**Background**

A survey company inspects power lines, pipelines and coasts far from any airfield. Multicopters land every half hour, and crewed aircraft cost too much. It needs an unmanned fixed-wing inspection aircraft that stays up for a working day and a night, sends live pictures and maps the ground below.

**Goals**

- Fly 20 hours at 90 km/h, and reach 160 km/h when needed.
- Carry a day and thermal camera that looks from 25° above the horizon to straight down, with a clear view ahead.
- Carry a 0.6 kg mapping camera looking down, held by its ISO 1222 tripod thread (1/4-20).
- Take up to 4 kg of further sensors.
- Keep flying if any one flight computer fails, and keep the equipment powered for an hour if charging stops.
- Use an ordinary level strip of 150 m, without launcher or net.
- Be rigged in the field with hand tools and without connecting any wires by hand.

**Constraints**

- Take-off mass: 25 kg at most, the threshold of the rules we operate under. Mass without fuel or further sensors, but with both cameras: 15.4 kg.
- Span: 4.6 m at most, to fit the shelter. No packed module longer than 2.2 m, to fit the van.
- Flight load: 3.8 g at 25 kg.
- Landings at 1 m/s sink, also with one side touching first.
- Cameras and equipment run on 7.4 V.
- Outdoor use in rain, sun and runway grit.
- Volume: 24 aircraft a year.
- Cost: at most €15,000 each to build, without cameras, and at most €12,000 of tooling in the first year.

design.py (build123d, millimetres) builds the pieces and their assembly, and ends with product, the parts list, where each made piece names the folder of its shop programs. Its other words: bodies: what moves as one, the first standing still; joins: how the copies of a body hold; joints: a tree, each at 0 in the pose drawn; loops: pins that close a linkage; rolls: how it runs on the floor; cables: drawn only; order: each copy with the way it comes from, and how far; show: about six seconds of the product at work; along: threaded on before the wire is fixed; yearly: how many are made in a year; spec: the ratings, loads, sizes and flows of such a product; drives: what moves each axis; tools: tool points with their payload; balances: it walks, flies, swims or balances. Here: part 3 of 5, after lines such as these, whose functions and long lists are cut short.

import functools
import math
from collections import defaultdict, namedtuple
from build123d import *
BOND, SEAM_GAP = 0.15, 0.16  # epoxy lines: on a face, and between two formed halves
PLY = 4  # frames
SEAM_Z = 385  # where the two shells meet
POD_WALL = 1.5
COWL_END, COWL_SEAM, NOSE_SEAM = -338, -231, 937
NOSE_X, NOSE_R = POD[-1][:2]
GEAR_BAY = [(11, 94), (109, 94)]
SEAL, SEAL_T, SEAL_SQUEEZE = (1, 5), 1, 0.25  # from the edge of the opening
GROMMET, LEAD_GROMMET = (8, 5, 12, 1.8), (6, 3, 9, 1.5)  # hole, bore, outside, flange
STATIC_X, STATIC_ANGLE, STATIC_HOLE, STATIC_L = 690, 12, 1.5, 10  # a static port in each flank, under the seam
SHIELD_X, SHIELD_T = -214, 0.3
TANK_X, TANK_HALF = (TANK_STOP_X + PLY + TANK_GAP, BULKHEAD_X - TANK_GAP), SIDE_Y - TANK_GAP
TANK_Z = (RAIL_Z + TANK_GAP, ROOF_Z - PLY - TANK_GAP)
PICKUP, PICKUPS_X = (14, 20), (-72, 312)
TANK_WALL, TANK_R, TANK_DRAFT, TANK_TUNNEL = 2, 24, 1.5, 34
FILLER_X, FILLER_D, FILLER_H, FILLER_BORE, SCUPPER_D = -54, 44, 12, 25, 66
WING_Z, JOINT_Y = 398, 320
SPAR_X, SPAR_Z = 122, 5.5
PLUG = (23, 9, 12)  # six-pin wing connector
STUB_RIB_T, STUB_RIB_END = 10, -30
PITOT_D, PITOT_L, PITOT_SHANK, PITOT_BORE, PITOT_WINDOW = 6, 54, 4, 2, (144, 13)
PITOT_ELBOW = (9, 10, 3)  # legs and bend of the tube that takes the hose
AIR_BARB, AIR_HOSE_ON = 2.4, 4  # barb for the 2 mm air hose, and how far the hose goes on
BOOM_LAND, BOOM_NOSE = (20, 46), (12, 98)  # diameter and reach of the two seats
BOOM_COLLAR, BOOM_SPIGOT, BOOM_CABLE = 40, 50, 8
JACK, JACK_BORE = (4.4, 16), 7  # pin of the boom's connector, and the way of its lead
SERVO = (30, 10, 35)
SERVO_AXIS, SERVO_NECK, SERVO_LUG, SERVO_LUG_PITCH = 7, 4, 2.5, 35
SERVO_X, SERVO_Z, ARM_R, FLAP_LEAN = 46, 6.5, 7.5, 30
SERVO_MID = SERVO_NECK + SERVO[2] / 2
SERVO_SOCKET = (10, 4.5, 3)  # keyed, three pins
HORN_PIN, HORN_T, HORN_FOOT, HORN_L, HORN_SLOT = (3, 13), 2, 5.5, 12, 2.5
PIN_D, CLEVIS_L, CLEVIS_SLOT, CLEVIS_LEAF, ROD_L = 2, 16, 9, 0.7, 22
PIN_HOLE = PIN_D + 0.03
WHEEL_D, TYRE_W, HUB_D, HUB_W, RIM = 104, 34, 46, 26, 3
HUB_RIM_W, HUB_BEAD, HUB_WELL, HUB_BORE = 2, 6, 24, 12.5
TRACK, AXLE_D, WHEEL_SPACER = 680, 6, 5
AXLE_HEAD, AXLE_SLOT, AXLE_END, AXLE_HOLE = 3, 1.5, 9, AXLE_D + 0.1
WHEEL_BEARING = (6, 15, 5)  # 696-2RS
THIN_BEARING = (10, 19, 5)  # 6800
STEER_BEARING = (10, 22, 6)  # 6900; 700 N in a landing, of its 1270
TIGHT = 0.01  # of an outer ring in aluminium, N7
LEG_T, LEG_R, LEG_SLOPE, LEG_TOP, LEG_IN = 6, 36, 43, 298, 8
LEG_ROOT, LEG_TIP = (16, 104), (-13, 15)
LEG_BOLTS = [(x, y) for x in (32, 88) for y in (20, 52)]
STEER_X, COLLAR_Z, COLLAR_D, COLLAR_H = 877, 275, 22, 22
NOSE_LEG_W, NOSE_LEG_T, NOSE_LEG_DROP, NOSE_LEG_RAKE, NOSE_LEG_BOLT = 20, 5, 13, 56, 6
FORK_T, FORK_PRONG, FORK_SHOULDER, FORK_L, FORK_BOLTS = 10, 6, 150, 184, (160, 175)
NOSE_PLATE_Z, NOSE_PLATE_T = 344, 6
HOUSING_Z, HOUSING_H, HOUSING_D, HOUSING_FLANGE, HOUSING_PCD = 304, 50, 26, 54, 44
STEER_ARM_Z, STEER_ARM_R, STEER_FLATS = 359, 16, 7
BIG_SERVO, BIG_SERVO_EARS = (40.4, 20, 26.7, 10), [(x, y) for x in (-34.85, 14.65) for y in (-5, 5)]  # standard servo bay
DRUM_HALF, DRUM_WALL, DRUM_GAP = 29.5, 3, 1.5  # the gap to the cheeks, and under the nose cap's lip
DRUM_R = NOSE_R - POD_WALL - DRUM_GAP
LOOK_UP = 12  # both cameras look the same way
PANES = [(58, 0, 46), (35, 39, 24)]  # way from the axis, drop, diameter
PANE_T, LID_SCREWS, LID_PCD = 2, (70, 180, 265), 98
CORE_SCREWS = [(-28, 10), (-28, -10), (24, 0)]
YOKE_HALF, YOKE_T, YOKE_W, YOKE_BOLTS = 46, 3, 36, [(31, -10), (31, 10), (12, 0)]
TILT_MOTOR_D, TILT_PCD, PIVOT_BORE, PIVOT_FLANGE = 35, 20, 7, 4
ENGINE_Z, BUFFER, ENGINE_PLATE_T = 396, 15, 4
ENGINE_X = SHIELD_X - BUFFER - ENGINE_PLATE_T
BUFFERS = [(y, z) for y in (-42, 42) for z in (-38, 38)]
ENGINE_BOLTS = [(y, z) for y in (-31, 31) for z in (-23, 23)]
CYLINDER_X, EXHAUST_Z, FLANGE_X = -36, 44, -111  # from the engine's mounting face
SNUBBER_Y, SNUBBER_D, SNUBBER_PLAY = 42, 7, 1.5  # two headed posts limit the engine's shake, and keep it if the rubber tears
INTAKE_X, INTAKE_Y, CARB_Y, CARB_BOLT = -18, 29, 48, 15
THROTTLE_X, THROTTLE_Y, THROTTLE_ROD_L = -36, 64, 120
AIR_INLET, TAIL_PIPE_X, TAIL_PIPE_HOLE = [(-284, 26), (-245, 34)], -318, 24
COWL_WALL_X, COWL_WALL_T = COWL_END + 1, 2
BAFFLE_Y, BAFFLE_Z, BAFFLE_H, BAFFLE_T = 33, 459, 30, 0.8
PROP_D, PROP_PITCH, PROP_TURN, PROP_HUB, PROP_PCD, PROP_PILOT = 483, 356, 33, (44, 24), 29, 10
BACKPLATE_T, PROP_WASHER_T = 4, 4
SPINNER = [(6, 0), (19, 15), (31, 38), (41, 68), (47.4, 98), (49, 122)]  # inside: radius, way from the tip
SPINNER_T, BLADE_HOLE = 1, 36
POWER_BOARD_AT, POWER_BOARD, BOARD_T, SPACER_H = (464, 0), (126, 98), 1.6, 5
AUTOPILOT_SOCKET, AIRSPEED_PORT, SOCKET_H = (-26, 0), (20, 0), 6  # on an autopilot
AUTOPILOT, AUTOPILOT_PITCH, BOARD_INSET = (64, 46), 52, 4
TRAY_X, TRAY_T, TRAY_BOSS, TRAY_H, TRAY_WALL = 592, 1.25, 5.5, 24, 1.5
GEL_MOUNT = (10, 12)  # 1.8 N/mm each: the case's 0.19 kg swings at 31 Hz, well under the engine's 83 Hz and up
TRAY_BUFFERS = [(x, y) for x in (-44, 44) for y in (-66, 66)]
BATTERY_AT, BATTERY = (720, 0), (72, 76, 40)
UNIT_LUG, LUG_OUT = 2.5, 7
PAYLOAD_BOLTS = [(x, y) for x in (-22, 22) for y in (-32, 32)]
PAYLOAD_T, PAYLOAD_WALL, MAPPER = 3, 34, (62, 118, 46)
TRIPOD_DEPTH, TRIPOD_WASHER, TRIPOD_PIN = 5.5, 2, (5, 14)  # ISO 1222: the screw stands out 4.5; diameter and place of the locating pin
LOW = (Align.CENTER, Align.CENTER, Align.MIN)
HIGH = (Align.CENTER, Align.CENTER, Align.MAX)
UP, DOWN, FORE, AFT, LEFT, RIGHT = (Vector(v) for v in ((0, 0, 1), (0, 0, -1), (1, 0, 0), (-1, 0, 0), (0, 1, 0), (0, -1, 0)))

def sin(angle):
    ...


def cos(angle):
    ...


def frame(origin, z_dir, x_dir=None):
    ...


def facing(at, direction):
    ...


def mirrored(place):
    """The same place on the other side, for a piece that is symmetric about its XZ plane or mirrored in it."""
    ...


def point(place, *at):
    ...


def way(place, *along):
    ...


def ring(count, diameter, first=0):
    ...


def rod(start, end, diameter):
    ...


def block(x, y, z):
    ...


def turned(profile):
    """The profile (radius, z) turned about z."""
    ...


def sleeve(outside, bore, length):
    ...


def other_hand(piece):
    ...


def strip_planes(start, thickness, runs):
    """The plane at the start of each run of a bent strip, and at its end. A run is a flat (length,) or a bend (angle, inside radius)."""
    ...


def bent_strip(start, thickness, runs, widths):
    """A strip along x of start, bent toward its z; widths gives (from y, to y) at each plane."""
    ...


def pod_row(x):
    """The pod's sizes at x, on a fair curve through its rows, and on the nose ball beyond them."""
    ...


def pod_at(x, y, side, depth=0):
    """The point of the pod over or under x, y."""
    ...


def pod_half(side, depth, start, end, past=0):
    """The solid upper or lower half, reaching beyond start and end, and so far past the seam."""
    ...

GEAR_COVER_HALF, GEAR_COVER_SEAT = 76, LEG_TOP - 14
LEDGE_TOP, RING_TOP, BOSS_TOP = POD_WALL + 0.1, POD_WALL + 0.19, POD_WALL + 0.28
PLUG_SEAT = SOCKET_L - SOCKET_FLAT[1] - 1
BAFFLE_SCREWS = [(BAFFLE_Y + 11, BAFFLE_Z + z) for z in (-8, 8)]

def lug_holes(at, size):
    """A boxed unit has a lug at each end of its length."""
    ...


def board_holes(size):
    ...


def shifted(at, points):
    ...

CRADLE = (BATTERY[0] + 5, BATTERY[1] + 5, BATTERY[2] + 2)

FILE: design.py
def tank_body(depth):
    """Parted at y = 0; the centre tube runs through a tunnel in it."""
    length, height, half = TANK_X[1] - TANK_X[0] - 2 * depth, TANK_Z[1] - TANK_Z[0] - 2 * depth, TANK_HALF - depth
    with BuildPart() as part:
        with BuildSketch(Plane.XZ):
            with Locations((sum(TANK_X) / 2, sum(TANK_Z) / 2)):
                RectangleRounded(length, height, TANK_R + 8 - depth)
        extrude(amount=half, both=True, taper=TANK_DRAFT)
        fillet([edge for k in (0, -1) for edge in part.faces().sort_by(Axis.Y)[k].edges()], TANK_R - depth)
        waist, mouth = TANK_TUNNEL / 2 + depth, TANK_TUNNEL / 2 + depth + 2
        with Locations(frame((SPAR_X, 0, WING_Z + SPAR_Z), LEFT, FORE)):
            add(turned([(0, -TANK_HALF - 1), (mouth, -TANK_HALF - 1), (waist, 0), (mouth, TANK_HALF + 1), (0, TANK_HALF + 1)]), mode=Mode.SUBTRACT)
        fillet([edge for edge in part.edges(Select.LAST) if abs(edge.center().Y) > half - 1], 6 - depth)
        neck, foot, top = FILLER_D / 2 - depth, 0.8 - 0.4 * depth, FILLER_H - depth
        with Locations((FILLER_X, 0, TANK_Z[1])):
            add(turned([(0, foot - 6), (neck + 6, foot - 6), (neck, foot), (neck, top), (0, top)]))
        fillet(part.faces().sort_by(Axis.Z)[-1].edges(), 6 - depth)
    return part.part


def make_fuel_tank():
    with BuildPart() as part:
        add(tank_body(0))
        add(tank_body(TANK_WALL), mode=Mode.SUBTRACT)
        add(rod((FILLER_X, 0, TANK_Z[1]), (FILLER_X, 0, TANK_Z[1] + FILLER_H), FILLER_BORE), mode=Mode.SUBTRACT)
    return part.part


# ---------------------------------------------------------------- landing gear

LEG_Y = TRACK / 2 - HUB_W / 2 - WHEEL_SPACER  # outer face at the axle
LEG_START = Pos(0, LEG_IN, LEG_TOP) * frame((0, 0, 0), DOWN, LEFT)  # the strip's y is the aircraft's x


def leg_runs():
    r, rest = LEG_R + LEG_T, 90 - LEG_SLOPE
    tab = WHEEL_D / 2 + 7
    slope = (LEG_TOP - tab - r) / sin(LEG_SLOPE)
    foot = LEG_Y - LEG_IN - r - slope * cos(LEG_SLOPE)
    return [(foot,), (LEG_SLOPE, LEG_R), (slope,), (rest, LEG_R), (tab - WHEEL_D / 2 + 14,)]


LEG_WIDTHS = [LEG_ROOT] * 3 + [LEG_TIP] * 2 + [(-9, 9)]


def make_main_leg_left():
    with BuildPart() as part:
        add(bent_strip(LEG_START, LEG_T, leg_runs(), LEG_WIDTHS))
        add([rod((x, y, LEG_TOP - LEG_T), (x, y, LEG_TOP), 5.5) for x, y in LEG_BOLTS], mode=Mode.SUBTRACT)
        add(rod((0, LEG_Y - LEG_T - 1, WHEEL_D / 2), (0, LEG_Y, WHEEL_D / 2), AXLE_HOLE), mode=Mode.SUBTRACT)
    return part.part


def make_main_leg_right():
    return other_hand(make_main_leg_left())


def leg_bend(r):
    """From the axis of a leg's upper bend out to r, and narrower than the leg by the squeeze of its seals."""
    y, z = LEG_IN + leg_runs()[0][0], LEG_TOP - LEG_T - LEG_R
    return rod((LEG_ROOT[0] + SEAL_SQUEEZE, y, z), (LEG_ROOT[1] - SEAL_SQUEEZE, y, z), 2 * r)


def make_leg_seal_left():
    """Foam inside the lower shell, over the leg and beside it."""
    (start, half), (end, _) = GEAR_BAY
    with BuildPart() as part:
        add(block((start - 5, end + 5), (GEAR_COVER_HALF - 4, half + 5), (LEG_TOP - 40, LEG_TOP + 18)))
        add(pod_half(-1, LEDGE_TOP, start - 5, end + 5), mode=Mode.INTERSECT)
        add(leg_bend(LEG_R + LEG_T - SEAL_SQUEEZE), mode=Mode.SUBTRACT)
    return part.part


def make_leg_seal_right():
    return other_hand(make_leg_seal_left())


def make_gear_cover_seal_left():
    """Foam on the gear cover, under the leg."""
    (start, _), (end, _) = GEAR_BAY
    with BuildPart() as part:
        add(block((start, end), (GEAR_COVER_HALF - 9, GEAR_COVER_HALF - 1.5), (LEG_TOP - 40, LEG_TOP)))
        add(pod_half(-1, LEDGE_TOP, start - 5, end + 5), mode=Mode.INTERSECT)
        add(leg_bend(LEG_R + SEAL_SQUEEZE), mode=Mode.INTERSECT)
    return part.part


def make_gear_cover_seal_right():
    return other_hand(make_gear_cover_seal_left())


NOSE_LEG_START = frame((STEER_X - 14, 0, COLLAR_Z), DOWN, FORE)
NOSE_LEG_RUNS = [(26,), (NOSE_LEG_DROP, 12), (62,), (180 - NOSE_LEG_RAKE - NOSE_LEG_DROP, 26), (48,)]
NOSE_LEG_END = strip_planes(NOSE_LEG_START, NOSE_LEG_T, NOSE_LEG_RUNS)[-1]
FORK_DROP = (point(NOSE_LEG_END, 0, 0, NOSE_LEG_T + FORK_T / 2).Z - WHEEL_D / 2) / sin(NOSE_LEG_RAKE)
FORK_AT = NOSE_LEG_END * Pos(FORK_DROP, 0, NOSE_LEG_T + FORK_T / 2) * Rot(0, 0, 180)  # at the axle, x up the fork
NOSE_LEG_WIDTHS = [(-NOSE_LEG_W / 2, NOSE_LEG_W / 2)] * 6
NOSE_LEG_HOLES = [*[Pos(STEER_X + s * NOSE_LEG_BOLT, 0, COLLAR_Z) for s in (-1, 1)], *[FORK_AT * Pos(x, 0, -FORK_T / 2) for x in FORK_BOLTS]]
FORK_HALF = HUB_W / 2 + WHEEL_SPACER


def make_nose_leg():
    with BuildPart() as part:
        add(bent_strip(NOSE_LEG_START, NOSE_LEG_T, NOSE_LEG_RUNS, NOSE_LEG_WIDTHS))
        with Locations(*NOSE_LEG_HOLES):
            Cylinder(2.25, 2 * NOSE_LEG_T + 1, mode=Mode.SUBTRACT)
    return part.part


def make_nose_fork():
    out, neck = FORK_HALF + FORK_PRONG, NOSE_LEG_W / 2
    half = [(FORK_SHOULDER - 14, 6), (FORK_SHOULDER - 30, FORK_HALF), (-8, FORK_HALF), (-8, out), (FORK_SHOULDER - 22, out), (FORK_SHOULDER + 2, neck),
            (FORK_L, neck)]
    with BuildPart() as part:
        with BuildSketch() as plan:
            Polygon(*half, *[(x, -y) for x, y in half[::-1]], align=None)
            fillet(plan.vertices().filter_by_position(Axis.X, 0, FORK_SHOULDER + 5), 8)
            with Locations(*[(x, 0) for x in FORK_BOLTS]):
                Circle(2, mode=Mode.SUBTRACT)
        extrude(amount=FORK_T / 2, both=True)
        add(rod((0, -out, 0), (0, out, 0), AXLE_HOLE), mode=Mode.SUBTRACT)
    return part.part


def make_wheel_hub():
    r, w, seat = HUB_D / 2, HUB_W / 2, (WHEEL_BEARING[1] - TIGHT) / 2
    half = [(HUB_BORE / 2, w - WHEEL_BEARING[2]), (seat, w - WHEEL_BEARING[2]), (seat, w - 0.3), (seat + 0.3, w), (r + RIM - 0.5, w), (r + RIM, w - 0.5),
            (r + RIM, w - HUB_RIM_W), (r, w - HUB_RIM_W), (r, w - HUB_BEAD), (HUB_WELL / 2, w - HUB_BEAD)]
    return turned([*half, *[(x, -z) for x, z in half[::-1]]])


def axle(grip):
    """From under its slotted head; the M6 end takes a lock nut."""
    r, end = AXLE_D / 2 - 0.005, -grip - AXLE_END
    with BuildPart() as part:
        add(turned([(0, AXLE_HEAD), (3.6, AXLE_HEAD), (4.4, AXLE_HEAD - 0.8), (4.4, 0), (r, 0), (r, end + 0.7), (r - 0.7, end), (0, end)]))
        with Locations((0, 0, AXLE_HEAD)):
            Box(10, AXLE_SLOT, AXLE_SLOT, align=HIGH, mode=Mode.SUBTRACT)
    return part.part


MAIN_GRIP, NOSE_GRIP = HUB_W + WHEEL_SPACER + LEG_T, 2 * (FORK_HALF + FORK_PRONG)


def make_main_axle():
    return axle(MAIN_GRIP)


def make_nose_axle():
    return axle(NOSE_GRIP)


def make_bearing_spacer():
    return sleeve(8.6, AXLE_HOLE, HUB_W - 2 * WHEEL_BEARING[2])


def make_wheel_spacer():
    return sleeve(8.6, AXLE_HOLE, WHEEL_SPACER)


HOUSING_SEAT = NOSE_PLATE_Z - NOSE_PLATE_T - HOUSING_Z
STEER_TOP = STEER_ARM_Z + HORN_T / 2 - 0.2


def make_steering_housing():
    r, seat, width, top = HOUSING_D / 2, (STEER_BEARING[1] - TIGHT) / 2, STEER_BEARING[2], HOUSING_SEAT
    with BuildPart() as part:
        add(turned([(seat + 0.3, 0), (r - 0.5, 0), (r, 0.5), (r, top - 5), (HOUSING_FLANGE / 2, top - 5), (HOUSING_FLANGE / 2, top), (r, top),
                    (r, HOUSING_H - 0.5), (r - 0.5, HOUSING_H), (seat + 0.3, HOUSING_H), (seat, HOUSING_H - 0.3), (seat, HOUSING_H - width),
                    (seat - 1, HOUSING_H - width), (seat - 1, width), (seat, width), (seat, 0.3)]))
        with Locations(*ring(4, HOUSING_PCD, 45)):
            Cylinder(2, HOUSING_H, align=LOW, mode=Mode.SUBTRACT)
    return part.part


def make_steering_shaft():
    r, collar, top, seat = STEER_BEARING[0] / 2 - 0.005, COLLAR_D / 2, STEER_TOP - COLLAR_Z, HOUSING_Z - COLLAR_Z
    with BuildPart() as part:
        add(turned([(0, 0), (14, 0), (14, 2), (collar, 5), (collar, COLLAR_H + 3), (6.3, COLLAR_H + 3), (6.3, seat), (r, seat), (r, top - 0.4),
                    (r - 0.4, top), (0, top)]))
        with Locations(*[(s * (STEER_FLATS / 2 + 3), 0, top) for s in (-1, 1)]):
            Box(6, 12, 2.4, align=HIGH, mode=Mode.SUBTRACT)
        for x, z, sign in ((-NOSE_LEG_BOLT, 0, 1), (NOSE_LEG_BOLT, 0, 1), (0, top, -1)):
            add(rod((x, 0, z), (x, 0, z + sign * 10), 4), mode=Mode.SUBTRACT)
            add(rod((x, 0, z), (x, 0, z + sign * 12), 3.3), mode=Mode.SUBTRACT)
    return part.part


def make_steering_sleeve():
    return sleeve(12.6, STEER_BEARING[0] + 0.1, HOUSING_H - 2 * STEER_BEARING[2])


def make_steering_spacer():
    return sleeve(12.6, STEER_BEARING[0] + 0.1, STEER_ARM_Z - HORN_T / 2 - HOUSING_Z - HOUSING_H)


def make_steering_arm():
    with BuildPart() as part:
        with BuildSketch():
            Polygon((-6, 4), (6, 4), (2.6, STEER_ARM_R), (-2.6, STEER_ARM_R), align=None)
            Circle(8)
            with Locations((0, STEER_ARM_R)):
                Circle(2.7)
                Circle(PIN_HOLE / 2, mode=Mode.SUBTRACT)
            with BuildSketch(mode=Mode.SUBTRACT):
                Circle(STEER_BEARING[0] / 2 + 0.08)
                Rectangle(STEER_FLATS + 0.15, 12, mode=Mode.INTERSECT)
        extrude(amount=HORN_T / 2, both=True)
    return part.part


# ---------------------------------------------------------------- camera head, about the tilt axis

HEAD_AT = Pos(NOSE_X, 0, SEAM_Z)
LID_Y = DRUM_HALF - DRUM_WALL
CORE_Y = -20


def pane_place(out, drop):
    return Rot(0, -LOOK_UP, 0) * frame((out, 0, -drop), FORE, LEFT)


def pane_field(width, drop):
    """The day pane lies on a round flat, the thermal pane in a notch that is open below."""
    with BuildSketch() as plan:
        if drop:
            SlotCenterPoint((0, -drop / 2), (0, 0), width)
        else:
            Circle(width / 2)
    return plan.face()


def make_camera_drum():
    with BuildPart() as room:
        add(ball_slice(-LID_Y, LID_Y, DRUM_R - DRUM_WALL))
        with BuildSketch(Plane.XZ):  # ribs for the lid's screws
            with Locations(*[Rot(0, 0, angle) * Pos(LID_PCD / 2 + 10, 0) for angle in LID_SCREWS]):
                SlotCenterToCenter(20, 8)
        extrude(amount=DRUM_HALF, both=True, mode=Mode.SUBTRACT)
        for out, drop, d in PANES:
            extrude(pane_place(out - PANE_T - 3, drop) * pane_field(d + 5, drop), amount=DRUM_R, mode=Mode.SUBTRACT)
    with BuildPart() as part:
        add(ball_slice(-DRUM_HALF, LID_Y))
        add(room.part, mode=Mode.SUBTRACT)
        for out, drop, d in PANES:
            extrude(pane_place(out, drop) * pane_field(d + 2 if drop else 80, drop), amount=30, mode=Mode.SUBTRACT)
            with Locations(pane_place(out, drop)):
                add(turned([(0, 0), (d / 2 + 0.15, 0), (d / 2 + 0.15, -PANE_T), (d / 2 - 2, -PANE_T), (d / 2 - 2, -6), (0, -6)]), mode=Mode.SUBTRACT)
        for x, z in CORE_SCREWS:
            add(rod((x, -LID_Y - 1, z), (x, CORE_Y, z), 9))
            add(rod((x, -DRUM_HALF, z), (x, CORE_Y, z), 3.4), mode=Mode.SUBTRACT)
        for x, z in ring(4, TILT_PCD, 45):
            add(rod((x, -DRUM_HALF, z), (x, CORE_Y, z), 2.9), mode=Mode.SUBTRACT)
        for angle in LID_SCREWS:
            (x, z), = ring(1, LID_PCD, angle)
            add(rod((x, LID_Y - 9, z), (x, LID_Y, z), 2.3), mode=Mode.SUBTRACT)
    return part.part


def ball_slice(start, end, r=DRUM_R):
    with BuildPart() as part:
        with BuildSketch(Plane.XY):
            Circle(r)
            with Locations((0, start)):
                Rectangle(2 * DRUM_R, end - start, align=(Align.MAX, Align.MIN), mode=Mode.INTERSECT)
        revolve(axis=Axis.Y)
    return part.part


def make_drum_lid():
    with BuildPart() as part:
        add(ball_slice(LID_Y, DRUM_HALF))
        add(rod((0, 0, 0), (0, DRUM_R, 0), 2 * math.sqrt(DRUM_R ** 2 - (LID_Y + 1) ** 2)), mode=Mode.INTERSECT)  # a blunt rim
        seat = DRUM_HALF - THIN_BEARING[2]
        add(rod((0, seat - 1.5, 0), (0, LID_Y + 1, 0), THIN_BEARING[1] + 7))
        add(rod((0, seat, 0), (0, DRUM_HALF, 0), THIN_BEARING[1] + 0.02), mode=Mode.SUBTRACT)
        add(rod((0, 0, 0), (0, DRUM_HALF, 0), THIN_BEARING[1] - 3), mode=Mode.SUBTRACT)
        for angle in LID_SCREWS:
            (x, z), = ring(1, LID_PCD, angle)
            with Locations(frame((x, DRUM_HALF, z), LEFT, FORE)):
                add(turned([(0, -5), (1.7, -5), (1.7, -1.3), (3.5, 0.5), (0, 0.5)]), mode=Mode.SUBTRACT)
    return part.part


YOKE_ARM = NOSE_X - NOSE_SEAM - 2 * YOKE_T + YOKE_W / 2
YOKE_WIDTHS = [(-YOKE_W / 2, YOKE_W / 2)] * 4
YOKE_START = frame((YOKE_W / 2, -YOKE_HALF - YOKE_T, 0), LEFT, AFT)
YOKE_RUNS = [(YOKE_ARM,), (90, YOKE_T), (YOKE_HALF - YOKE_T - 2,)]


def yoke_arm(screw_hole):
    """As it stands on the right."""
    with BuildPart() as part:
        add(bent_strip(YOKE_START, YOKE_T, YOKE_RUNS, YOKE_WIDTHS))
        with BuildSketch(Plane.XZ):
            Rectangle(YOKE_W, YOKE_W + 2, align=(Align.MIN, Align.CENTER))
            Circle(YOKE_W / 2, mode=Mode.SUBTRACT)
            with Locations((-72, 0)):
                SlotOverall(80, 16)
            Circle(THIN_BEARING[0] / 2 + 1.6)
            with Locations(*ring(4, TILT_PCD, 45)):
                Circle(screw_hole / 2)
        extrude(amount=60, mode=Mode.SUBTRACT)
        add([rod((-200, -y, z), (-100, -y, z), 4.5) for y, z in YOKE_BOLTS], mode=Mode.SUBTRACT)
    return part.part


def make_motor_arm():
    return yoke_arm(2.9)


def make_pivot_arm():
    return yoke_arm(2.5)  # tapped M2.5


def make_tilt_pivot():  # hollow for the camera's cable
    """Its flange lies on z = 0, outside the yoke."""
    r, shoulder = THIN_BEARING[0] / 2 - 0.005, YOKE_HALF + YOKE_T - DRUM_HALF
    end = -shoulder - THIN_BEARING[2]
    with BuildPart() as part:
        add(turned([(PIVOT_BORE / 2, PIVOT_FLANGE), (13.5, PIVOT_FLANGE), (14, PIVOT_FLANGE - 0.5), (14, 0), (6.4, 0), (6.4, -shoulder), (r, -shoulder),
                    (r, end + 0.4), (r - 0.4, end), (PIVOT_BORE / 2, end)]))
        with Locations(*ring(4, TILT_PCD, 45)):
            Cylinder(1.45, PIVOT_FLANGE, align=LOW, mode=Mode.SUBTRACT)
    return part.part


# ---------------------------------------------------------------- engine installation, from the engine's mounting face

ENGINE_AT = Pos(ENGINE_X, 0, ENGINE_Z)
PROP_AT = ENGINE_AT * Rot(-PROP_TURN, 0, 0) * frame((FLANGE_X, 0, 0), AFT, UP)  # z aft from the drive flange, x along a blade
SPINNER_TIP = SPINNER[-1][1] + SPINNER_T

def make_engine_plate():
    with BuildPart() as part:
        with BuildSketch(Plane.YZ):
            RectangleRounded(2 * BUFFERS[-1][0] + 16, 2 * BUFFERS[-1][1] + 16, 8)
            RectangleRounded(46, 64, 14, mode=Mode.SUBTRACT)
            for holes, d in ((BUFFERS, 4.5), (ENGINE_BOLTS, 5.5), ([(s * SNUBBER_Y, 0) for s in (-1, 1)], SNUBBER_D + 2 * SNUBBER_PLAY)):
                with Locations(*holes):
                    Circle(d / 2, mode=Mode.SUBTRACT)
        extrude(amount=ENGINE_PLATE_T)
    return part.part


def make_snubber():
    r, neck = SNUBBER_D / 2, BUFFER + ENGINE_PLATE_T + SNUBBER_PLAY
    return turned([(2, 0), (r, 0), (r, neck), (2 * r, neck), (2 * r, neck + 2.5), (0, neck + 2.5), (0, 11), (1.65, 10), (1.65, 8), (2, 8)])


BAFFLE_RUNS = [(16,), (90, 1), (SHIELD_X - COWL_WALL_X - COWL_WALL_T - 3 - BAFFLE_T,)]
BAFFLE_WIDTHS = [(-BAFFLE_H / 2, BAFFLE_H / 2)] * 4
BAFFLE_START = frame((0, BAFFLE_RUNS[0][0] + 1 + BAFFLE_T, 0), AFT, RIGHT)
BAFFLE_AT = Pos(SHIELD_X, BAFFLE_Y, BAFFLE_Z)


def make_cooling_baffle_left():  # leads the air through the fins
    """Its upper edge follows the cowl; its lower one clears exhaust and carburettor."""
    front, step, rear = COWL_SEAM - 15, ENGINE_X + CYLINDER_X - 26, COWL_WALL_X + COWL_WALL_T + 2
    top = [(x, pod_at(x, BAFFLE_Y + BAFFLE_T, 1, POD_WALL + 2).Z) for x in (rear, front)]
    low = [(front, ENGINE_Z + EXHAUST_Z + 1), (step, ENGINE_Z + EXHAUST_Z + 1), (step, ENGINE_Z + 19), (rear, ENGINE_Z + 19)]
    with BuildPart() as part:
        add(bent_strip(BAFFLE_START, BAFFLE_T, BAFFLE_RUNS, BAFFLE_WIDTHS))
        with BuildSketch(Plane.XZ):
            Polygon(*[(x - SHIELD_X, z - BAFFLE_Z) for x, z in top + low], align=None)
        extrude(amount=BAFFLE_T, dir=LEFT)
        with BuildSketch(Plane.XZ):
            Polygon(*[(x - SHIELD_X, z - BAFFLE_Z) for x, z in (*top, (rear, top[1][1]))], align=None)
        extrude(amount=BAFFLE_T, dir=LEFT, mode=Mode.SUBTRACT)
        add([rod((-5, y - BAFFLE_Y, z - BAFFLE_Z), (1, y - BAFFLE_Y, z - BAFFLE_Z), 3.2) for y, z in BAFFLE_SCREWS], mode=Mode.SUBTRACT)
    return part.part


def make_cooling_baffle_right():
    return other_hand(make_cooling_baffle_left())


SPINNER_SEAT, LUG_RELIEF_D = SPINNER[-1][0] - 0.05, 3.2
BACKPLATE_WINDOWS, BACKPLATE_WINDOW_D = ring(8, 68, 22.5), 18
LUG_RELIEFS = [(sx * math.sqrt(SPINNER_SEAT ** 2 - (BLADE_HOLE / 2 - 1) ** 2), sy * (BLADE_HOLE / 2 + 1.45)) for sx in (-1, 1) for sy in (-1, 1)]


def spinner_seat():
    """The rim centres the spinner's mouth; two lugs fill the ends of its slots, and drive it."""
    with BuildSketch() as plan:
        Rectangle(2 * SPINNER_SEAT + 4, BLADE_HOLE - 0.2)
        Circle(SPINNER[-1][0] + SPINNER_T, mode=Mode.INTERSECT)
        Circle(SPINNER_SEAT)
    return plan.face()


def make_spinner_backplate():
    with BuildPart() as part:
        with BuildSketch():
            add(spinner_seat())
            for holes, d in (([(0, 0)], PROP_PILOT + 0.05), (ring(4, PROP_PCD, 45), 4.5), (LUG_RELIEFS, LUG_RELIEF_D),
                             (BACKPLATE_WINDOWS, BACKPLATE_WINDOW_D)):
                with Locations(*holes):
                    Circle(d / 2, mode=Mode.SUBTRACT)
        extrude(amount=BACKPLATE_T)
    return part.part


POST_L = SPINNER[-1][1] - BACKPLATE_T - PROP_HUB[1]


def make_spinner_post():
    """Clamps the propeller, and carries the spinner's tip."""
    r, t = PROP_HUB[0] / 2 - 2, PROP_WASHER_T
    with BuildPart() as part:
        add(turned([(0, 0), (r, 0), (r, t), (8, t), (8, t + 6), (5.5, t + 12), (5.5, POST_L - 0.5), (5, POST_L), (2, POST_L), (2, POST_L - 10),
                    (1.65, POST_L - 10), (1.65, POST_L - 12), (0, POST_L - 13)]))
        with Locations(*ring(4, PROP_PCD, 45)):
            Cylinder(2.25, t, align=LOW, mode=Mode.SUBTRACT)
    return part.part


def spinner_inside():
    """Radius and way from the tip, along the inside."""
    with BuildLine() as line:
        Spline(*SPINNER, tangents=((0.72, 0.7), (0, 1)))
    return line.edge()


def make_spinner():
    """Its tip's inside lies on z = 0, its mouth toward +z."""
    inside = spinner_inside()
    outside = [inside @ (k / 12) + (inside % (k / 12)).cross(UP) * SPINNER_T for k in range(13)]
    with BuildPart() as part:
        with BuildSketch(Plane.XZ):
            with BuildLine():
                add(inside)
                skin_line = Spline((SPINNER[0][0] + 0.4, -SPINNER_T), *outside[1:-1], (SPINNER[-1][0] + SPINNER_T, SPINNER[-1][1]))
                Polyline(inside @ 0, (2.25, 0), (2.25, -SPINNER_T), skin_line @ 0)
                Line(inside @ 1, skin_line @ 1)
            make_face()
        revolve(axis=Axis.Z)
        with BuildSketch(Plane.YZ):
            with Locations((0, SPINNER[-1][1])):
                SlotCenterToCenter(2 * (BACKPLATE_T + PROP_HUB[1] / 2), BLADE_HOLE, rotation=90)
        extrude(amount=60, both=True, mode=Mode.SUBTRACT)
    return part.part


# ---------------------------------------------------------------- equipment mounts

AUTOPILOTS_Y = (-AUTOPILOT_PITCH, 0, AUTOPILOT_PITCH)


TRAY_ROOM = (AUTOPILOT[0] + 2, 2 * AUTOPILOT_PITCH + AUTOPILOT[1] + 2)
TRAY_RIM = [size + 7 for size in TRAY_ROOM]
LID_BOSS = 6.6
LID_PINS = [(s * (TRAY_ROOM[0] / 2 + 4.5), y) for s in (-1, 1) for y in (-52, 0, 52)]
LID_LEADS = [*[(AUTOPILOT_SOCKET[0], y) for y in AUTOPILOTS_Y], *[(AIRSPEED_PORT[0], y) for y in AUTOPILOTS_Y[::2]], *[(AIRSPEED_PORT[0], y) for y in (-24, 24)]]


def tray_top():
    with BuildSketch() as plan:
        RectangleRounded(*TRAY_RIM, 5.5)
        with Locations(*LID_PINS):
            Circle(LID_BOSS / 2)
    return plan.face()


def make_autopilot_tray():
    """A closed case that the static ports feed, so that barometers and airspeed sensors read the air outside."""
    with BuildPart() as part:
        with BuildSketch():
            RectangleRounded(*(size + 2 * TRAY_WALL for size in TRAY_ROOM), 2 + TRAY_WALL)
        extrude(amount=TRAY_H - 2.7)
        extrude(part.faces().sort_by(Axis.Z)[-1], amount=1.95, taper=-45)
        extrude(Pos(0, 0, TRAY_H) * tray_top(), amount=-0.8)
        with Locations(*LID_PINS):
            Cylinder(LID_BOSS / 2, TRAY_H, align=LOW)
        with BuildSketch():
            with Locations(*{(0, y) for _, y in TRAY_BUFFERS}):
                SlotCenterToCenter(2 * TRAY_BUFFERS[-1][0], GEL_MOUNT[0] + 2)
            with Locations(*TRAY_BUFFERS):
                Circle(1.7, mode=Mode.SUBTRACT)
        extrude(amount=UNIT_LUG)
        with BuildSketch(Plane.XY.offset(TRAY_T)):
            RectangleRounded(*TRAY_ROOM, 2)
        extrude(amount=TRAY_H, mode=Mode.SUBTRACT)
        with Locations(*[(x, y, TRAY_T) for at in AUTOPILOTS_Y for x, y in shifted((0, at), board_holes(AUTOPILOT))]):
            Cylinder(3, TRAY_BOSS, align=LOW)
            Cylinder(1.15, TRAY_BOSS, align=LOW, mode=Mode.SUBTRACT)
        with Locations(*[(x, y, TRAY_H) for x, y in LID_PINS]):
            Cylinder(0.85, 7, align=HIGH, mode=Mode.SUBTRACT)
    return part.part


def make_tray_seal():
    with BuildPart() as part:
        with BuildSketch():
            add(tray_top())
            RectangleRounded(*TRAY_ROOM, 2, mode=Mode.SUBTRACT)
            with Locations(*LID_PINS):
                Circle(1.25, mode=Mode.SUBTRACT)
        extrude(amount=SEAL_T)
    return part.part


def make_tray_lid():
    with BuildPart() as part:
        with BuildSketch():
            add(tray_top())
            for holes, d in ((LID_PINS, 2.5), (LID_LEADS, LEAD_GROMMET[0])):
                with Locations(*holes):
                    Circle(d / 2, mode=Mode.SUBTRACT)
        extrude(amount=TRAY_WALL)
    return part.part


def make_battery_cradle():
    with BuildPart() as part:
        Box(*CRADLE, align=LOW)
        fillet(part.edges().filter_by(Axis.Z), 3)
        with BuildSketch():
            SlotCenterToCenter(CRADLE[0] + 2 * LUG_OUT, 12)
            with Locations(*lug_holes((0, 0), CRADLE)):
                Circle(1.6, mode=Mode.SUBTRACT)
        extrude(amount=UNIT_LUG)
        Box(BATTERY[0] + 0.6, BATTERY[1] + 0.6, BATTERY[2] + 0.2, align=LOW, mode=Mode.SUBTRACT)
        Box(BATTERY[0] - 20, BATTERY[1] - 20, CRADLE[2], align=LOW, mode=Mode.SUBTRACT)
    return part.part


PAYLOAD_RUNS = [(PAYLOAD_WALL + 34,), (90, PAYLOAD_T), (44,)]
PAYLOAD_WIDTHS = [(-42, 42)] * 3 + [(-20, 20)]
PAYLOAD_START = frame((-PAYLOAD_RUNS[0][0] + PAYLOAD_WALL - PAYLOAD_T, 0, 0), DOWN, FORE)
MAPPER_DROP = 36  # of the camera's tripod thread under the deck


def make_payload_bracket():
    with BuildPart() as part:
        add(bent_strip(PAYLOAD_START, PAYLOAD_T, PAYLOAD_RUNS, PAYLOAD_WIDTHS))
        add([rod((x, y, -5), (x, y, 1), 4.5) for x, y in PAYLOAD_BOLTS], mode=Mode.SUBTRACT)
        add(rod((0, 0, -5), (0, 0, 1), 36), mode=Mode.SUBTRACT)
        add(rod((PAYLOAD_WALL, 0, -MAPPER_DROP), (PAYLOAD_WALL + 5, 0, -MAPPER_DROP), 6.6), mode=Mode.SUBTRACT)  # 1/4-20 tripod screw
        add(rod((PAYLOAD_WALL, TRIPOD_PIN[1], -MAPPER_DROP), (PAYLOAD_WALL + 5, TRIPOD_PIN[1], -MAPPER_DROP), TRIPOD_PIN[0] - 0.03), mode=Mode.SUBTRACT)
    return part.part


def board(size):
    with BuildPart() as part:
        with BuildSketch():
            RectangleRounded(*size, 3)
            with Locations(*board_holes(size)):
                Circle(1.6, mode=Mode.SUBTRACT)
        extrude(amount=BOARD_T)
    return part.part


def make_power_board():
    return board(POWER_BOARD)


def make_autopilot_board():
    return board(AUTOPILOT)


# ---------------------------------------------------------------- standard parts

def socket_head(profile, key):
    top = max(z for _, z in profile)
    with BuildPart() as part:
        add(turned(profile))
        with BuildSketch(Plane.XY.offset(top)):
            RegularPolygon(key / 2, 6, major_radius=False)
        extrude(amount=-top * 0.55, mode=Mode.SUBTRACT)
    return part.part


def shank(d, length):
    return [(0, -length), (0.38 * d, -length), (d / 2, 0.12 * d - length), (d / 2, 0)]


def cap_screw(d, length):
    """ISO 4762"""
    head, key = {2.5: (4.5, 2), 3: (5.5, 2.5), 4: (7, 3), 5: (8.5, 4), 6.35: (9.5, 4.8)}[d]
    return socket_head([*shank(d, length), (head / 2, 0), (head / 2, 0.9 * d), (0.45 * head, d), (0, d)], key)


def button_screw(d, length):
    """ISO 7380"""
    r, h = 0.95 * d, 0.55 * d
    return socket_head([*shank(d, length), (r, 0), (r, 0.15 * h), (0.9 * r, 0.4 * h), (0.68 * r, 0.8 * h), (0.41 * r, h), (0, h)], 0.62 * d)


def tapping_screw(d, length):
    r, h = 0.95 * d, 0.83 * d
    return turned([(0, -length), (0.1 * d, -length), (d / 2, 0.8 * d - length), (d / 2, 0), (r, 0), (r, 0.58 * h), (0.65 * r, h), (0, h)])


def countersunk_screw(d, length):
    return turned([(0, -length), (0.05 * d, -length), (d / 2, 1.2 * d - length), (d / 2, -d / 2), (d, 0), (0, 0)])


def make_hatch_screw():
    """DIN 965, M2 x 6. Its patch locks it with the cover just home on its boss."""
    return turned([*shank(2, 6)[:-1], (1, -1), (1.9, -0.1), (1.9, 0), (0, 0)])


def nut(d, flats, height):
    with BuildPart() as part:
        with BuildSketch():
            RegularPolygon(flats / 2, 6, major_radius=False)
            Circle(d / 2, mode=Mode.SUBTRACT)
        extrude(amount=height)
    return part.part


def lock_nut(d):
    """ISO 10511"""
    flats, height, over = {3: (5.5, 2.4, 4), 4: (7, 3.2, 5), 6: (10, 5.2, 7)}[d]
    with BuildPart() as part:
        add(nut(d, flats, height))
        add(turned([(d / 2, height), (0.47 * flats, height), (0.4 * flats, over), (d / 2, over)]))
    return part.part


def inner_ring(size):
    bore, outside, width = size
    return sleeve(bore + 0.32 * (outside - bore), bore, width)


def outer_ring(size):
    bore, outside, width = size
    return sleeve(outside, bore + 0.32 * (outside - bore) + 0.2, width)


def dowel_pin(d, length):
    """ISO 2338"""
    return turned([(0, 0), (0.4 * d, 0), (d / 2, 0.1 * d), (d / 2, length - 0.1 * d), (0.4 * d, length), (0, length)])


def make_board_spacer():
    return sleeve(6, 3.2, SPACER_H)


def brass_insert(d, length):
    return turned([(d / 2, 0), (d / 2 + 0.5, 0), (d / 2 + 0.5, -length), (d / 2, -length)])


def pushrod(length):
    return rod((0, 0, -length), (0, 0, 0), 2.5)


# ---------------------------------------------------------------- bought units

def make_clevis():
    """Its pin lies along z, riveted in one leaf; the leaves spring apart to go over a horn. The rod screws in from +x."""
    gap = HORN_T / 2 + 0.15
    with BuildPart() as part:
        with BuildSketch():
            Circle(2.2)
            Rectangle(CLEVIS_SLOT + 1.5, 4.4, align=(Align.MIN, Align.CENTER))
        extrude(amount=gap + CLEVIS_LEAF, both=True)
        add(rod((CLEVIS_SLOT, 0, 0), (CLEVIS_L, 0, 0), 4.1))
        add(block((-3, CLEVIS_SLOT), (-3, 3), (-gap, gap)), mode=Mode.SUBTRACT)
        add(rod((CLEVIS_SLOT, 0, 0), (CLEVIS_L, 0, 0), 2.5), mode=Mode.SUBTRACT)
        Cylinder(PIN_D / 2, 2 * (gap + CLEVIS_LEAF + 0.3))
    return part.part


def make_servo_case():
    """The output turns about z, with its arm at z = 0."""
    middle = SERVO_AXIS - SERVO[0] / 2
    with BuildPart() as part:
        with Locations((middle, 0, -SERVO_NECK)):
            Box(*SERVO, align=HIGH)
        fillet(part.edges().filter_by(Axis.Z), 1)
        with BuildSketch(Plane.XZ):
            with Locations((middle, -SERVO_MID)):
                SlotCenterToCenter(SERVO_LUG_PITCH, 5)
                with GridLocations(SERVO_LUG_PITCH, 0, 2, 1):
                    Circle(1.2, mode=Mode.SUBTRACT)
        extrude(amount=SERVO_LUG / 2, both=True)
        add(rod((0, 0, -SERVO_NECK - 5), (0, 0, 0), 5.06), mode=Mode.SUBTRACT)
        with Locations((0, 0, -SERVO_NECK - SERVO[2])):
            Box(*SERVO_SOCKET, align=LOW, mode=Mode.SUBTRACT)
    return part.part


def lever(reach, hub, shaft, foot):
    """A shaft along z with an arm along x."""
    with BuildPart() as part:
        with BuildSketch():
            Circle(hub / 2)
            Polygon((0, -hub / 2), (reach, -2.2), (reach, 2.2), (0, hub / 2), align=None)
            with Locations((reach, 0)):
                Circle(2.2)
                Circle(PIN_HOLE / 2, mode=Mode.SUBTRACT)
        extrude(amount=HORN_T / 2, both=True)
        add(rod((0, 0, -foot), (0, 0, 0), shaft))
    return part.part


def make_servo_output():
    return lever(ARM_R, 6, 5, SERVO_NECK + 4.9)


def make_steering_servo_case():
    length, width, below, above = BIG_SERVO
    with BuildPart() as part:
        with Locations((-length / 4, 0, -below)):
            Box(length, width, below + above, align=LOW)
        fillet(part.edges().filter_by(Axis.Z), 1)
        with BuildSketch():
            with Locations((-length / 4, 0)):
                RectangleRounded(length + 15, width, 1.5)
            with Locations(*BIG_SERVO_EARS):
                Circle(1.6, mode=Mode.SUBTRACT)
        extrude(amount=UNIT_LUG)
        Cylinder(6.5, above + 1.6, align=LOW)
        add(rod((0, 0, above - 4), (0, 0, above + 2), 5.96), mode=Mode.SUBTRACT)
    return part.part


def make_steering_servo_output():
    return lever(STEER_ARM_R, 9, 5.9, STEER_ARM_Z - NOSE_PLATE_Z - BIG_SERVO[3] + 3.9)


def make_tyre():
    r, seat, w = WHEEL_D / 2, HUB_D / 2, HUB_W / 2 - HUB_RIM_W
    with BuildPart() as part:
        with BuildSketch(Plane.XZ):
            with BuildLine():
                bead = seat + RIM + 0.2
                Spline((bead, w + 2), (seat + 13, TYRE_W / 2), (r - 5, w + 1.5), (r, 0), (r - 5, -w - 1.5), (seat + 13, -TYRE_W / 2), (bead, -w - 2))
                Polyline((bead, -w - 2), (bead, -w), (seat + 0.03, -w), (seat + 0.03, w), (bead, w), (bead, w + 2))
            make_face()
        revolve(axis=Axis.Z)
    return part.part


def buffer(d, length, thread, depth):
    r, hole = d / 2, thread / 2
    return turned([(hole, 0), (r, 0), (r, 1.5), (r - 0.8, length / 2), (r, length - 1.5), (r, length), (hole, length), (hole, length - depth), (0, length - depth),
                   (0, depth), (hole, depth)])


CRANK_D, CRANK_IN, GENERATOR_X = 12, -24, (-68, -86)


def make_engine():
    with BuildPart() as part:
        add(rod((0, 0, 0), (-60, 0, 0), 52))
        add(rod((-60, 0, 0), (GENERATOR_X[1], 0, 0), 28))
        for y, z in ENGINE_BOLTS:
            with BuildSketch(Plane.YZ):
                SlotCenterPoint((y / 2, z / 2), (y, z), 11)
            extrude(amount=-9)
        with Locations((CYLINDER_X, 0, 0)):
            Cylinder(21, 76, align=LOW)
            with Locations(*[(0, 0, EXHAUST_Z - 11 + 3.5 * k) for k in range(13)]):
                Cylinder(30, 1, align=LOW)
            Cylinder(7, 92, align=LOW)  # spark plug with its shielded cap
        add(block((CYLINDER_X - 21, CYLINDER_X + 21), (-31, 0), (EXHAUST_Z - 18, EXHAUST_Z - 2)))
        add(block((INTAKE_X - 8, INTAKE_X + 8), (0, INTAKE_Y), (-CARB_BOLT - 5, CARB_BOLT + 5)))
        add(rod((CRANK_IN, 0, 0), (-120, 0, 0), CRANK_D + 0.05), mode=Mode.SUBTRACT)
        add([rod((0, y, z), (-9, y, z), 5) for y, z in ENGINE_BOLTS], mode=Mode.SUBTRACT)
        add([rod((INTAKE_X, INTAKE_Y, z), (INTAKE_X, INTAKE_Y - 10, z), 4) for z in (-CARB_BOLT, CARB_BOLT)], mode=Mode.SUBTRACT)
        add([rod((x, -31, z), (x, -21, z), 5) for x, z in SILENCER_BOLTS], mode=Mode.SUBTRACT)
    return part.part


SILENCER_BOLTS = [(CYLINDER_X + x, EXHAUST_Z - 10) for x in (-15, 15)]


def make_generator_stator():
    with BuildPart() as part:
        add(rod((GENERATOR_X[0], 0, 0), (GENERATOR_X[1], 0, 0), 36))
        with Locations(frame((sum(GENERATOR_X) / 2, 0, 0), AFT, UP)):
            with PolarLocations(20.5, 12):
                Box(8, 7, 14)
        add(rod((0, 0, 0), (-120, 0, 0), 28), mode=Mode.SUBTRACT)
    return part.part


def make_crankshaft():
    """With the generator's bell and the drive flange: 10 mm pilot, four M4 on 29."""
    r, mouth, floor = CRANK_D / 2, FLANGE_X - GENERATOR_X[0] + 2, FLANGE_X - GENERATOR_X[1] + 0.2
    end = BACKPLATE_T + PROP_HUB[1] - 4
    with BuildPart() as part:
        add(turned([(0, FLANGE_X - CRANK_IN + 0.2), (r, FLANGE_X - CRANK_IN + 0.2), (r, floor), (14, floor), (14, floor + 2), (25.5, floor + 2), (25.5, mouth),
                    (30, mouth), (30, floor + 6), (12, floor + 6), (12, -11), (20, -11), (20, 0), (PROP_PILOT / 2, 0), (PROP_PILOT / 2, end - 1),
                    (PROP_PILOT / 2 - 1, end), (0, end)]))
        with Locations(*ring(4, PROP_PCD, 45)):
            Cylinder(2, 11, align=HIGH, mode=Mode.SUBTRACT)
    return part.part


def make_carburettor():
    """On the crankcase's side, behind the firewall; its filter looks aft."""
    mouth = THROTTLE_X - 14
    with BuildPart() as part:
        with BuildSketch(Plane.XZ.offset(-INTAKE_Y)):
            with Locations((INTAKE_X, 0)):
                SlotCenterToCenter(2 * CARB_BOLT, 11, rotation=90)
                with GridLocations(0, 2 * CARB_BOLT, 1, 2):
                    Circle(2.2, mode=Mode.SUBTRACT)
        extrude(amount=-6)
        add(rod((INTAKE_X, INTAKE_Y, 0), (INTAKE_X, CARB_Y, 0), 15))
        add(rod((INTAKE_X + 9, CARB_Y, 0), (mouth, CARB_Y, 0), 20))
        add(block((THROTTLE_X - 12, THROTTLE_X + 10), (CARB_Y - 12, THROTTLE_Y - 4), (-10.5, 10.5)))
        add(rod((mouth, CARB_Y, 0), (mouth - 22, CARB_Y, 0), 30))
        add(rod((THROTTLE_X, CARB_Y - 9, 0), (THROTTLE_X, THROTTLE_Y, 0), 4.06), mode=Mode.SUBTRACT)
    return part.part


def make_throttle_shaft():
    return lever(ARM_R, 6, 4, THROTTLE_Y - CARB_Y + 8.9)


def make_silencer():
    z, low, knee = EXHAUST_Z - 10, -46, TAIL_PIPE_X - ENGINE_X
    with BuildPart() as part:
        add(block((CYLINDER_X - 21, CYLINDER_X + 21), (-35, -31), (z - 7, z + 7)))
        with BuildLine(Plane.YZ.offset(CYLINDER_X)):
            FilletPolyline((-34, z), (-47, z), (-47, low + 24), (-24, low), radius=10)
        with BuildSketch(Plane((CYLINDER_X, -34, z), z_dir=RIGHT)):
            Circle(7)
        sweep()
        with Locations(frame((CYLINDER_X, 0, low), LEFT, FORE)):
            add(turned([(0, -32), (14, -32), (18, -28), (18, 28), (14, 32), (0, 32)]))
        with BuildLine(Plane.XZ):  # the tail pipe turns down, and ends outside the cowl
            FilletPolyline((CYLINDER_X, low), (knee, low), (knee, pod_row(TAIL_PIPE_X)[1] - ENGINE_Z - 8), radius=18)
        with BuildSketch(Plane((CYLINDER_X, 0, low), z_dir=AFT)):
            Circle(6)
            Circle(5, mode=Mode.SUBTRACT)
        sweep()
        add([rod((x, -36, h), (x, -30, h), 5.4) for x, h in SILENCER_BOLTS], mode=Mode.SUBTRACT)
    return part.part


BLADE = [(16, 24, 15, 0.55), (34, 27, 13, 0.6), (54, 32, 9, 0.8), (85, 41, 7, 1), (120, 43, 5.5, 1), (160, 38, 4.2, 1), (200, 29, 3, 1), (230, 19, 2, 1),
         (PROP_D / 2, 9, 1.2, 1)]  # radius, chord, thickness, share of the full blade angle


def make_propeller():
    """Blades along x; turning about -z it drives the air toward +z."""
    with BuildPart() as blade:
        for r, chord, thickness, share in BLADE:
            with BuildSketch(Plane.YZ.offset(r)):
                with Locations((0, PROP_HUB[1] / 2)):
                    Ellipse(chord / 2, thickness / 2, rotation=share * math.degrees(math.atan(PROP_PITCH / (2 * math.pi * max(r, 45)))))
        loft()
    with BuildPart() as part:
        Cylinder(PROP_HUB[0] / 2, PROP_HUB[1], align=LOW)
        with PolarLocations(0, 2):
            add(blade.part)
        Cylinder(PROP_PILOT / 2 + 0.025, PROP_HUB[1], align=LOW, mode=Mode.SUBTRACT)
        with Locations(*ring(4, PROP_PCD, 45)):
            Cylinder(2.1, PROP_HUB[1], align=LOW, mode=Mode.SUBTRACT)
    return part.part


MOTOR_L = YOKE_HALF - DRUM_HALF


def motor_half(profile, face, depth):
    with BuildPart() as part:
        add(turned(profile))
        add([rod((x, y, face), (x, y, face + depth), 2.5) for x, y in ring(4, TILT_PCD, 45)], mode=Mode.SUBTRACT)
    return part.part


def make_tilt_stator():
    r = TILT_MOTOR_D / 2
    return motor_half([(3.03, 0), (r, 0), (r, 4.5), (r - 3, 4.5), (r - 3, MOTOR_L - 5.1), (3.03, MOTOR_L - 5.1)], 0, 4)


def make_tilt_rotor():
    r = TILT_MOTOR_D / 2
    return motor_half([(0, 1), (3, 1), (3, MOTOR_L - 5), (r - 2.5, MOTOR_L - 5), (r - 2.5, 5), (r, 5), (r, MOTOR_L), (0, MOTOR_L)], MOTOR_L, -4)


def make_camera_core():
    with BuildPart() as part:
        add(block((-34, 30), (CORE_Y, 14), (-18, 18)))
        for out, drop, d in PANES:
            with Locations(pane_place(out - 10, drop)):
                Cylinder(d / 2 - 5, out - 22, align=HIGH)
        with Locations(pane_place(10, 28)):
            Box(20, 36, 20)
        add([rod((x, CORE_Y, z), (x, CORE_Y + 8, z), 3) for x, z in CORE_SCREWS], mode=Mode.SUBTRACT)
    return part.part


def pane(d):
    return rod((0, 0, -PANE_T), (0, 0, 0), d)


def make_mapping_camera():
    """Looks down; its origin is its tripod thread."""
    with BuildPart() as part:
        with Locations((-PAYLOAD_WALL, 0, 2)):
            Box(2 * PAYLOAD_WALL, MAPPER[1], MAPPER[2])
            fillet(part.edges().filter_by(Axis.Z), 6)
            Cylinder(MAPPER[0] / 2 - 2, 66, align=HIGH)
        add([rod((0, y, 0), (-TRIPOD_DEPTH, y, 0), d) for y, d in ((0, 6.35), (TRIPOD_PIN[1], TRIPOD_PIN[0] + 0.2))], mode=Mode.SUBTRACT)
    return part.part


def boxed_unit(size):
    with BuildPart() as part:
        Box(*size, align=LOW)
        fillet(part.edges().filter_by(Axis.Z), 3)
        chamfer(part.faces().sort_by(Axis.Z)[-1].edges(), 1)
        with BuildSketch():
            SlotCenterToCenter(size[0] + 2 * LUG_OUT, 9)
            with Locations(*lug_holes((0, 0), size)):
                Circle(1.6, mode=Mode.SUBTRACT)
        extrude(amount=UNIT_LUG)
    return part.part


def make_battery():
    with BuildPart() as part:
        Box(*BATTERY, align=LOW)
        fillet(part.edges().filter_by(Axis.X), 8)
    return part.part


STOPPER_PIPES = ring(3, 16)


def make_tank_stopper():
    """Expanding bung with feed and vent pipes, a self-closing filler valve and a level probe."""
    r = FILLER_BORE / 2
    with BuildPart() as part:
        add(turned([(0, -12), (r - 1, -12), (r + 0.2, -6), (r + 0.2, 0), (r + 5, 0), (r + 5, 4), (0, 4)]))
        add(rod((0, 0, 0), (0, 0, TANK_Z[0] - TANK_Z[1] - FILLER_H + 24), 8))
        add([rod((x, y, 0), (x, y, 10), 4) for x, y in STOPPER_PIPES])
    return part.part


def make_toggle_switch():
    """Its shoulder bears on the inside of the shell."""
    with BuildPart() as part:
        with Locations((0, 0, -POD_WALL)):
            with Locations((0, 0, -BOND)):
                Box(13, 8, 12, align=HIGH)
                Cylinder(3, 6 + BOND, align=LOW)
            Cylinder(1.4, 12, align=LOW)
    return part.part


def make_pitot_elbow():
    """One leg along x, into the probe; the hose goes over the barb on the other."""
    with BuildPart() as part:
        with BuildLine():
            FilletPolyline((PITOT_ELBOW[0], 0), (0, 0), (0, -PITOT_ELBOW[1]), radius=PITOT_ELBOW[2])
        with BuildSketch(Plane.YZ.offset(PITOT_ELBOW[0])):
            Circle(PITOT_BORE / 2 - 0.05)
            Circle(PITOT_BORE / 2 - 0.3, mode=Mode.SUBTRACT)
        sweep()
        with Locations(facing((0, -PITOT_ELBOW[1], 0), LEFT)):
            add(turned([(PITOT_BORE / 2 - 0.1, 0.2), (AIR_BARB / 2, AIR_HOSE_ON / 2), (PITOT_BORE / 2 - 0.1, AIR_HOSE_ON / 2)]))
    return part.part


def grommet(size, panel):
    hole, bore, outside, flange = size
    half = [(bore / 2, flange - 0.3), (bore / 2 + 0.3, flange), (outside / 2 - 0.6, flange), (outside / 2, flange / 2), (outside / 2 - 0.6, 0), (hole / 2, 0)]
    return turned([*half, *[(r, -panel - z) for r, z in half[::-1]]])


def make_static_port():
    """Its flange lies on z = 0, its hose barb below."""
    return turned([(STATIC_HOLE / 2, 0), (4.5, 0), (4.5, -1.2), (AIR_BARB / 2, -1.2), (AIR_BARB / 2, -STATIC_L), (STATIC_HOLE / 2, -STATIC_L)])


def make_scupper():
    """Stretched over the filler's neck; what is spilt runs off through its spigot."""
    neck, r = FILLER_D / 2 - 0.3, SCUPPER_D / 2
    with BuildPart() as part:
        add(turned([(neck, 0), (r, 0), (r, 18), (r - 1.2, 18), (r - 1.2, 1.2), (neck + 1.5, 1.2), (neck + 1.5, 4), (neck, 4)]))
        add(rod((1 - r, 0, 3.2), (-r - 6, 0, 3.2), 4.5))
        add(rod((2 - r, 0, 3.2), (-r - 6, 0, 3.2), 3), mode=Mode.SUBTRACT)
    return part.part


def make_fuel_pickup():
    r, length = PICKUP[0] / 2, PICKUP[1]
    return turned([(0, 0), (r - 2, 0), (r, 2), (r, length - 7), (2, length - 5), (2, length), (0, length)])


PLUG_PINS = [(x, y) for x in (-5, 0, 5) for y in (-1.8, 1.8)]


def connector(shape, pins, length, male):
    """Its mating face lies on z = 0, its body below."""
    with BuildPart() as part:
        with BuildSketch():
            RectangleRounded(*shape, 3)
        extrude(amount=-length)
        with Locations(*pins):
            Cylinder(0.6, 5, align=LOW) if male else Cylinder(0.65, 6, align=HIGH, mode=Mode.SUBTRACT)
    return part.part


def make_wing_plug():
    return connector(PLUG[:2], PLUG_PINS, PLUG[2], True)


def make_wing_socket():
    return connector(PLUG[:2], PLUG_PINS, STUB_RIB_T, False)


def make_boom_plug():
    """Its rings meet the receptacle's at any angle. Its face lies on z = 0, its body below."""
    r, (pin, length), back = BOOM_NOSE[0] / 2 - 0.05, JACK, BOOM_NOSE[1] + 1 - PLUG_SEAT
    return turned([(0, back), (r - 0.8, back), (r, back + 0.8), (r, 0), (pin / 2, 0), (pin / 2, length - 2), (pin / 4, length), (0, length)])


def make_boom_receptacle():
    """Its rim lies on z = 0, its body below."""
    r, bore, length = BOOM_CABLE / 2 - 0.05, JACK[0] / 2 + 0.15, JACK[1]
    return turned([(0, -length - 4), (r, -length - 4), (r, 0), (r + 1, 0), (r + 1, 0.8), (bore + 0.8, 0.8), (bore, 0), (bore, -length), (0, -length)])


# ---------------------------------------------------------------- assembly, in the order of the work

PLACES, BODIES = defaultdict(list), defaultdict(list, airframe=[])
ORDER, JOINS, JOINTS, LOOPS, DRIVES, CABLES = [], [], [], [], [], []


def xyz(vector):
    return [round(value, 4) for value in vector]


def join(kind, copy, *others):
    JOINS.extend([copy, other, kind] for other in others)


class Bench:
    """Where a group of pieces is put together. On a flipped bench every place and direction is mirrored to the other side."""

    def __init__(self, name, body="airframe", flipped=False):
        self.name, self.body, self.flipped, self.steps = name, body, flipped, []

    def aside(self, name, body=None):
        return Bench(name, body or self.body, self.flipped)

    def vector(self, v):
        return xyz(Vector(v.X, -v.Y if self.flipped else v.Y, v.Z))

    def copy(self, piece, place, body=None):
        PLACES[piece].append(mirrored(place) if self.flipped else place)
        BODIES[body or self.body].append(name := f"{piece}-{len(PLACES[piece])}")
        return name

    def step(self, copies, source, travel):
        self.steps.append({"put": copies, "from": self.vector(source), "travel": travel} if self.steps else {"put": copies})

    def put(self, piece, place=Location(), source=UP, travel=60, body=None, glue=(), press=()):
        name = self.copy(piece, place, body)
        self.step([name], source, travel)
        join("glue", name, *glue)
        join("press", name, *press)
        return name

    def fasten(self, piece, *places, travel=20, body=None):
        """Screws, nuts and washers go in along their own z."""
        return [self.put(piece, place, way(place, 0, 0, 1), travel, body) for place in places]

    def unit(self, parts, source=UP, travel=60):
        """The parts (piece, place, body) of one bought unit."""
        names = [self.copy(*part) for part in parts]
        self.step(names, source, travel)
        return names

    def mount(self, group, source, travel=60):
        ORDER.append({"group": group.name, "steps": group.steps})
        self.step([f"@{group.name}"], source, travel)

    def hinge(self, body, on, place, axis=UP, span=None, **more):
        """Both sides turn as each other's mirror image."""
        axis = way(place, *axis) * (-1 if self.flipped else 1)
        JOINTS.append({"name": body, "type": "hinge", "on": on, "moves": body, "at": self.vector(place.position), "axis": self.vector(axis),
                       **({"range": list(span)} if span else {}), **more})

    def bearing(self, name, place, source, seat, shaft_body, seat_body, held="press"):
        rings = self.unit([(f"{name} inner ring", place, shaft_body), (f"{name} outer ring", place, seat_body)], source, 20)
        join(held, rings[1], seat)
        return rings

    def linkage(self, body, arm, horn, source, piece="Pushrod", length=ROD_L, travel=20):
        """The pushrod from a servo's arm to the horn of body; both places have the pins' axis as z."""
        rod_body, axis, run = f"{body} pushrod", way(horn, 0, 0, 1), horn.position - arm.position
        link = self.aside(rod_body, rod_body)
        ends = [frame(arm.position, axis, run), frame(horn.position, axis, -run)]
        link.put(piece, frame(arm.position + run * (0.5 + length / 2 / run.length), run, axis))
        for end in ends:
            link.put("Jam nut M2.5", end * frame((CLEVIS_L, 0, 0), FORE, UP), way(end, -1, 0, 0), 15)
        for end in ends:
            link.put("Clevis", end, way(end, -1, 0, 0), 10)
        self.mount(link, source, travel)
        self.hinge(rod_body, f"{body} servo", arm)
        LOOPS.append({"between": [rod_body, body], "at": self.vector(horn.position), "axis": self.vector(axis)})

    def cable(self, d, finish, *corners, ends_on=None):
        """Straight from corner to corner, with round bends; with ends_on, its last point moves with that body."""
        corners = [Vector(corner) for corner in corners]
        through = [(corners[0], corners[1] - corners[0])]
        for k in range(1, len(corners) - 1):
            before, after = corners[k] - corners[k - 1], corners[k + 1] - corners[k]
            room = min(before.length * (0.9 if k == 1 else 0.48), after.length * (0.9 if k == len(corners) - 2 else 0.48))
            back = min(max(4.5 * d * math.tan(math.radians(before.get_angle(after)) / 2), 2 * d), room)
            through += [(corners[k] - before.normalized() * back, before), (corners[k] + after.normalized() * back, after)]
        through.append((corners[-1], corners[-1] - corners[-2]))
        bodies = ["airframe"] * (len(through) - 1) + [ends_on or "airframe"]
        CABLES.append({"d": d, "finish": finish,
                       "through": [[body, self.vector(at), self.vector(along.normalized())] for body, (at, along) in zip(bodies, through)]})


def drive(joint, by, rated, peak, speed):
    DRIVES.append({"joint": joint, "by": by, "rated": rated, "peak": peak, "speed": speed})


def on_level(points, z, direction=UP):
    return [facing((x, y, z), direction) for x, y in points]


def bolt_through(bench, screw, heads, grip):
    """M3 screws with a washer and a lock nut behind a plywood plate."""
    bench.fasten(screw, *heads)
    for piece, depth in (("Washer M3", grip), ("Lock nut M3", grip + 0.5)):
        bench.fasten(piece, *[head * facing((0, 0, -depth), DOWN) for head in heads], travel=10)


def fit_boxed_unit(bench, piece, place, size):
    bench.put(piece, place, way(place, 0, 0, 1))
    bolt_through(bench, "Button screw M3x12", [place * Pos(x, y, UNIT_LUG) for x, y in lug_holes((0, 0), size)], UNIT_LUG + PLY)


def fit_on_inserts(bench, piece, place, size, shelf):
    """For a unit that is changed from one side."""
    lugs = [place * Pos(x, y, 0) for x, y in lug_holes((0, 0), size)]
    for lug in lugs:
        bench.put("Wood insert M3", lug, UP, 10, press=[shelf])
    bench.put(piece, place)
    bench.fasten("Button screw M3x6, nylon patch", *[lug * Pos(0, 0, UNIT_LUG) for lug in lugs])
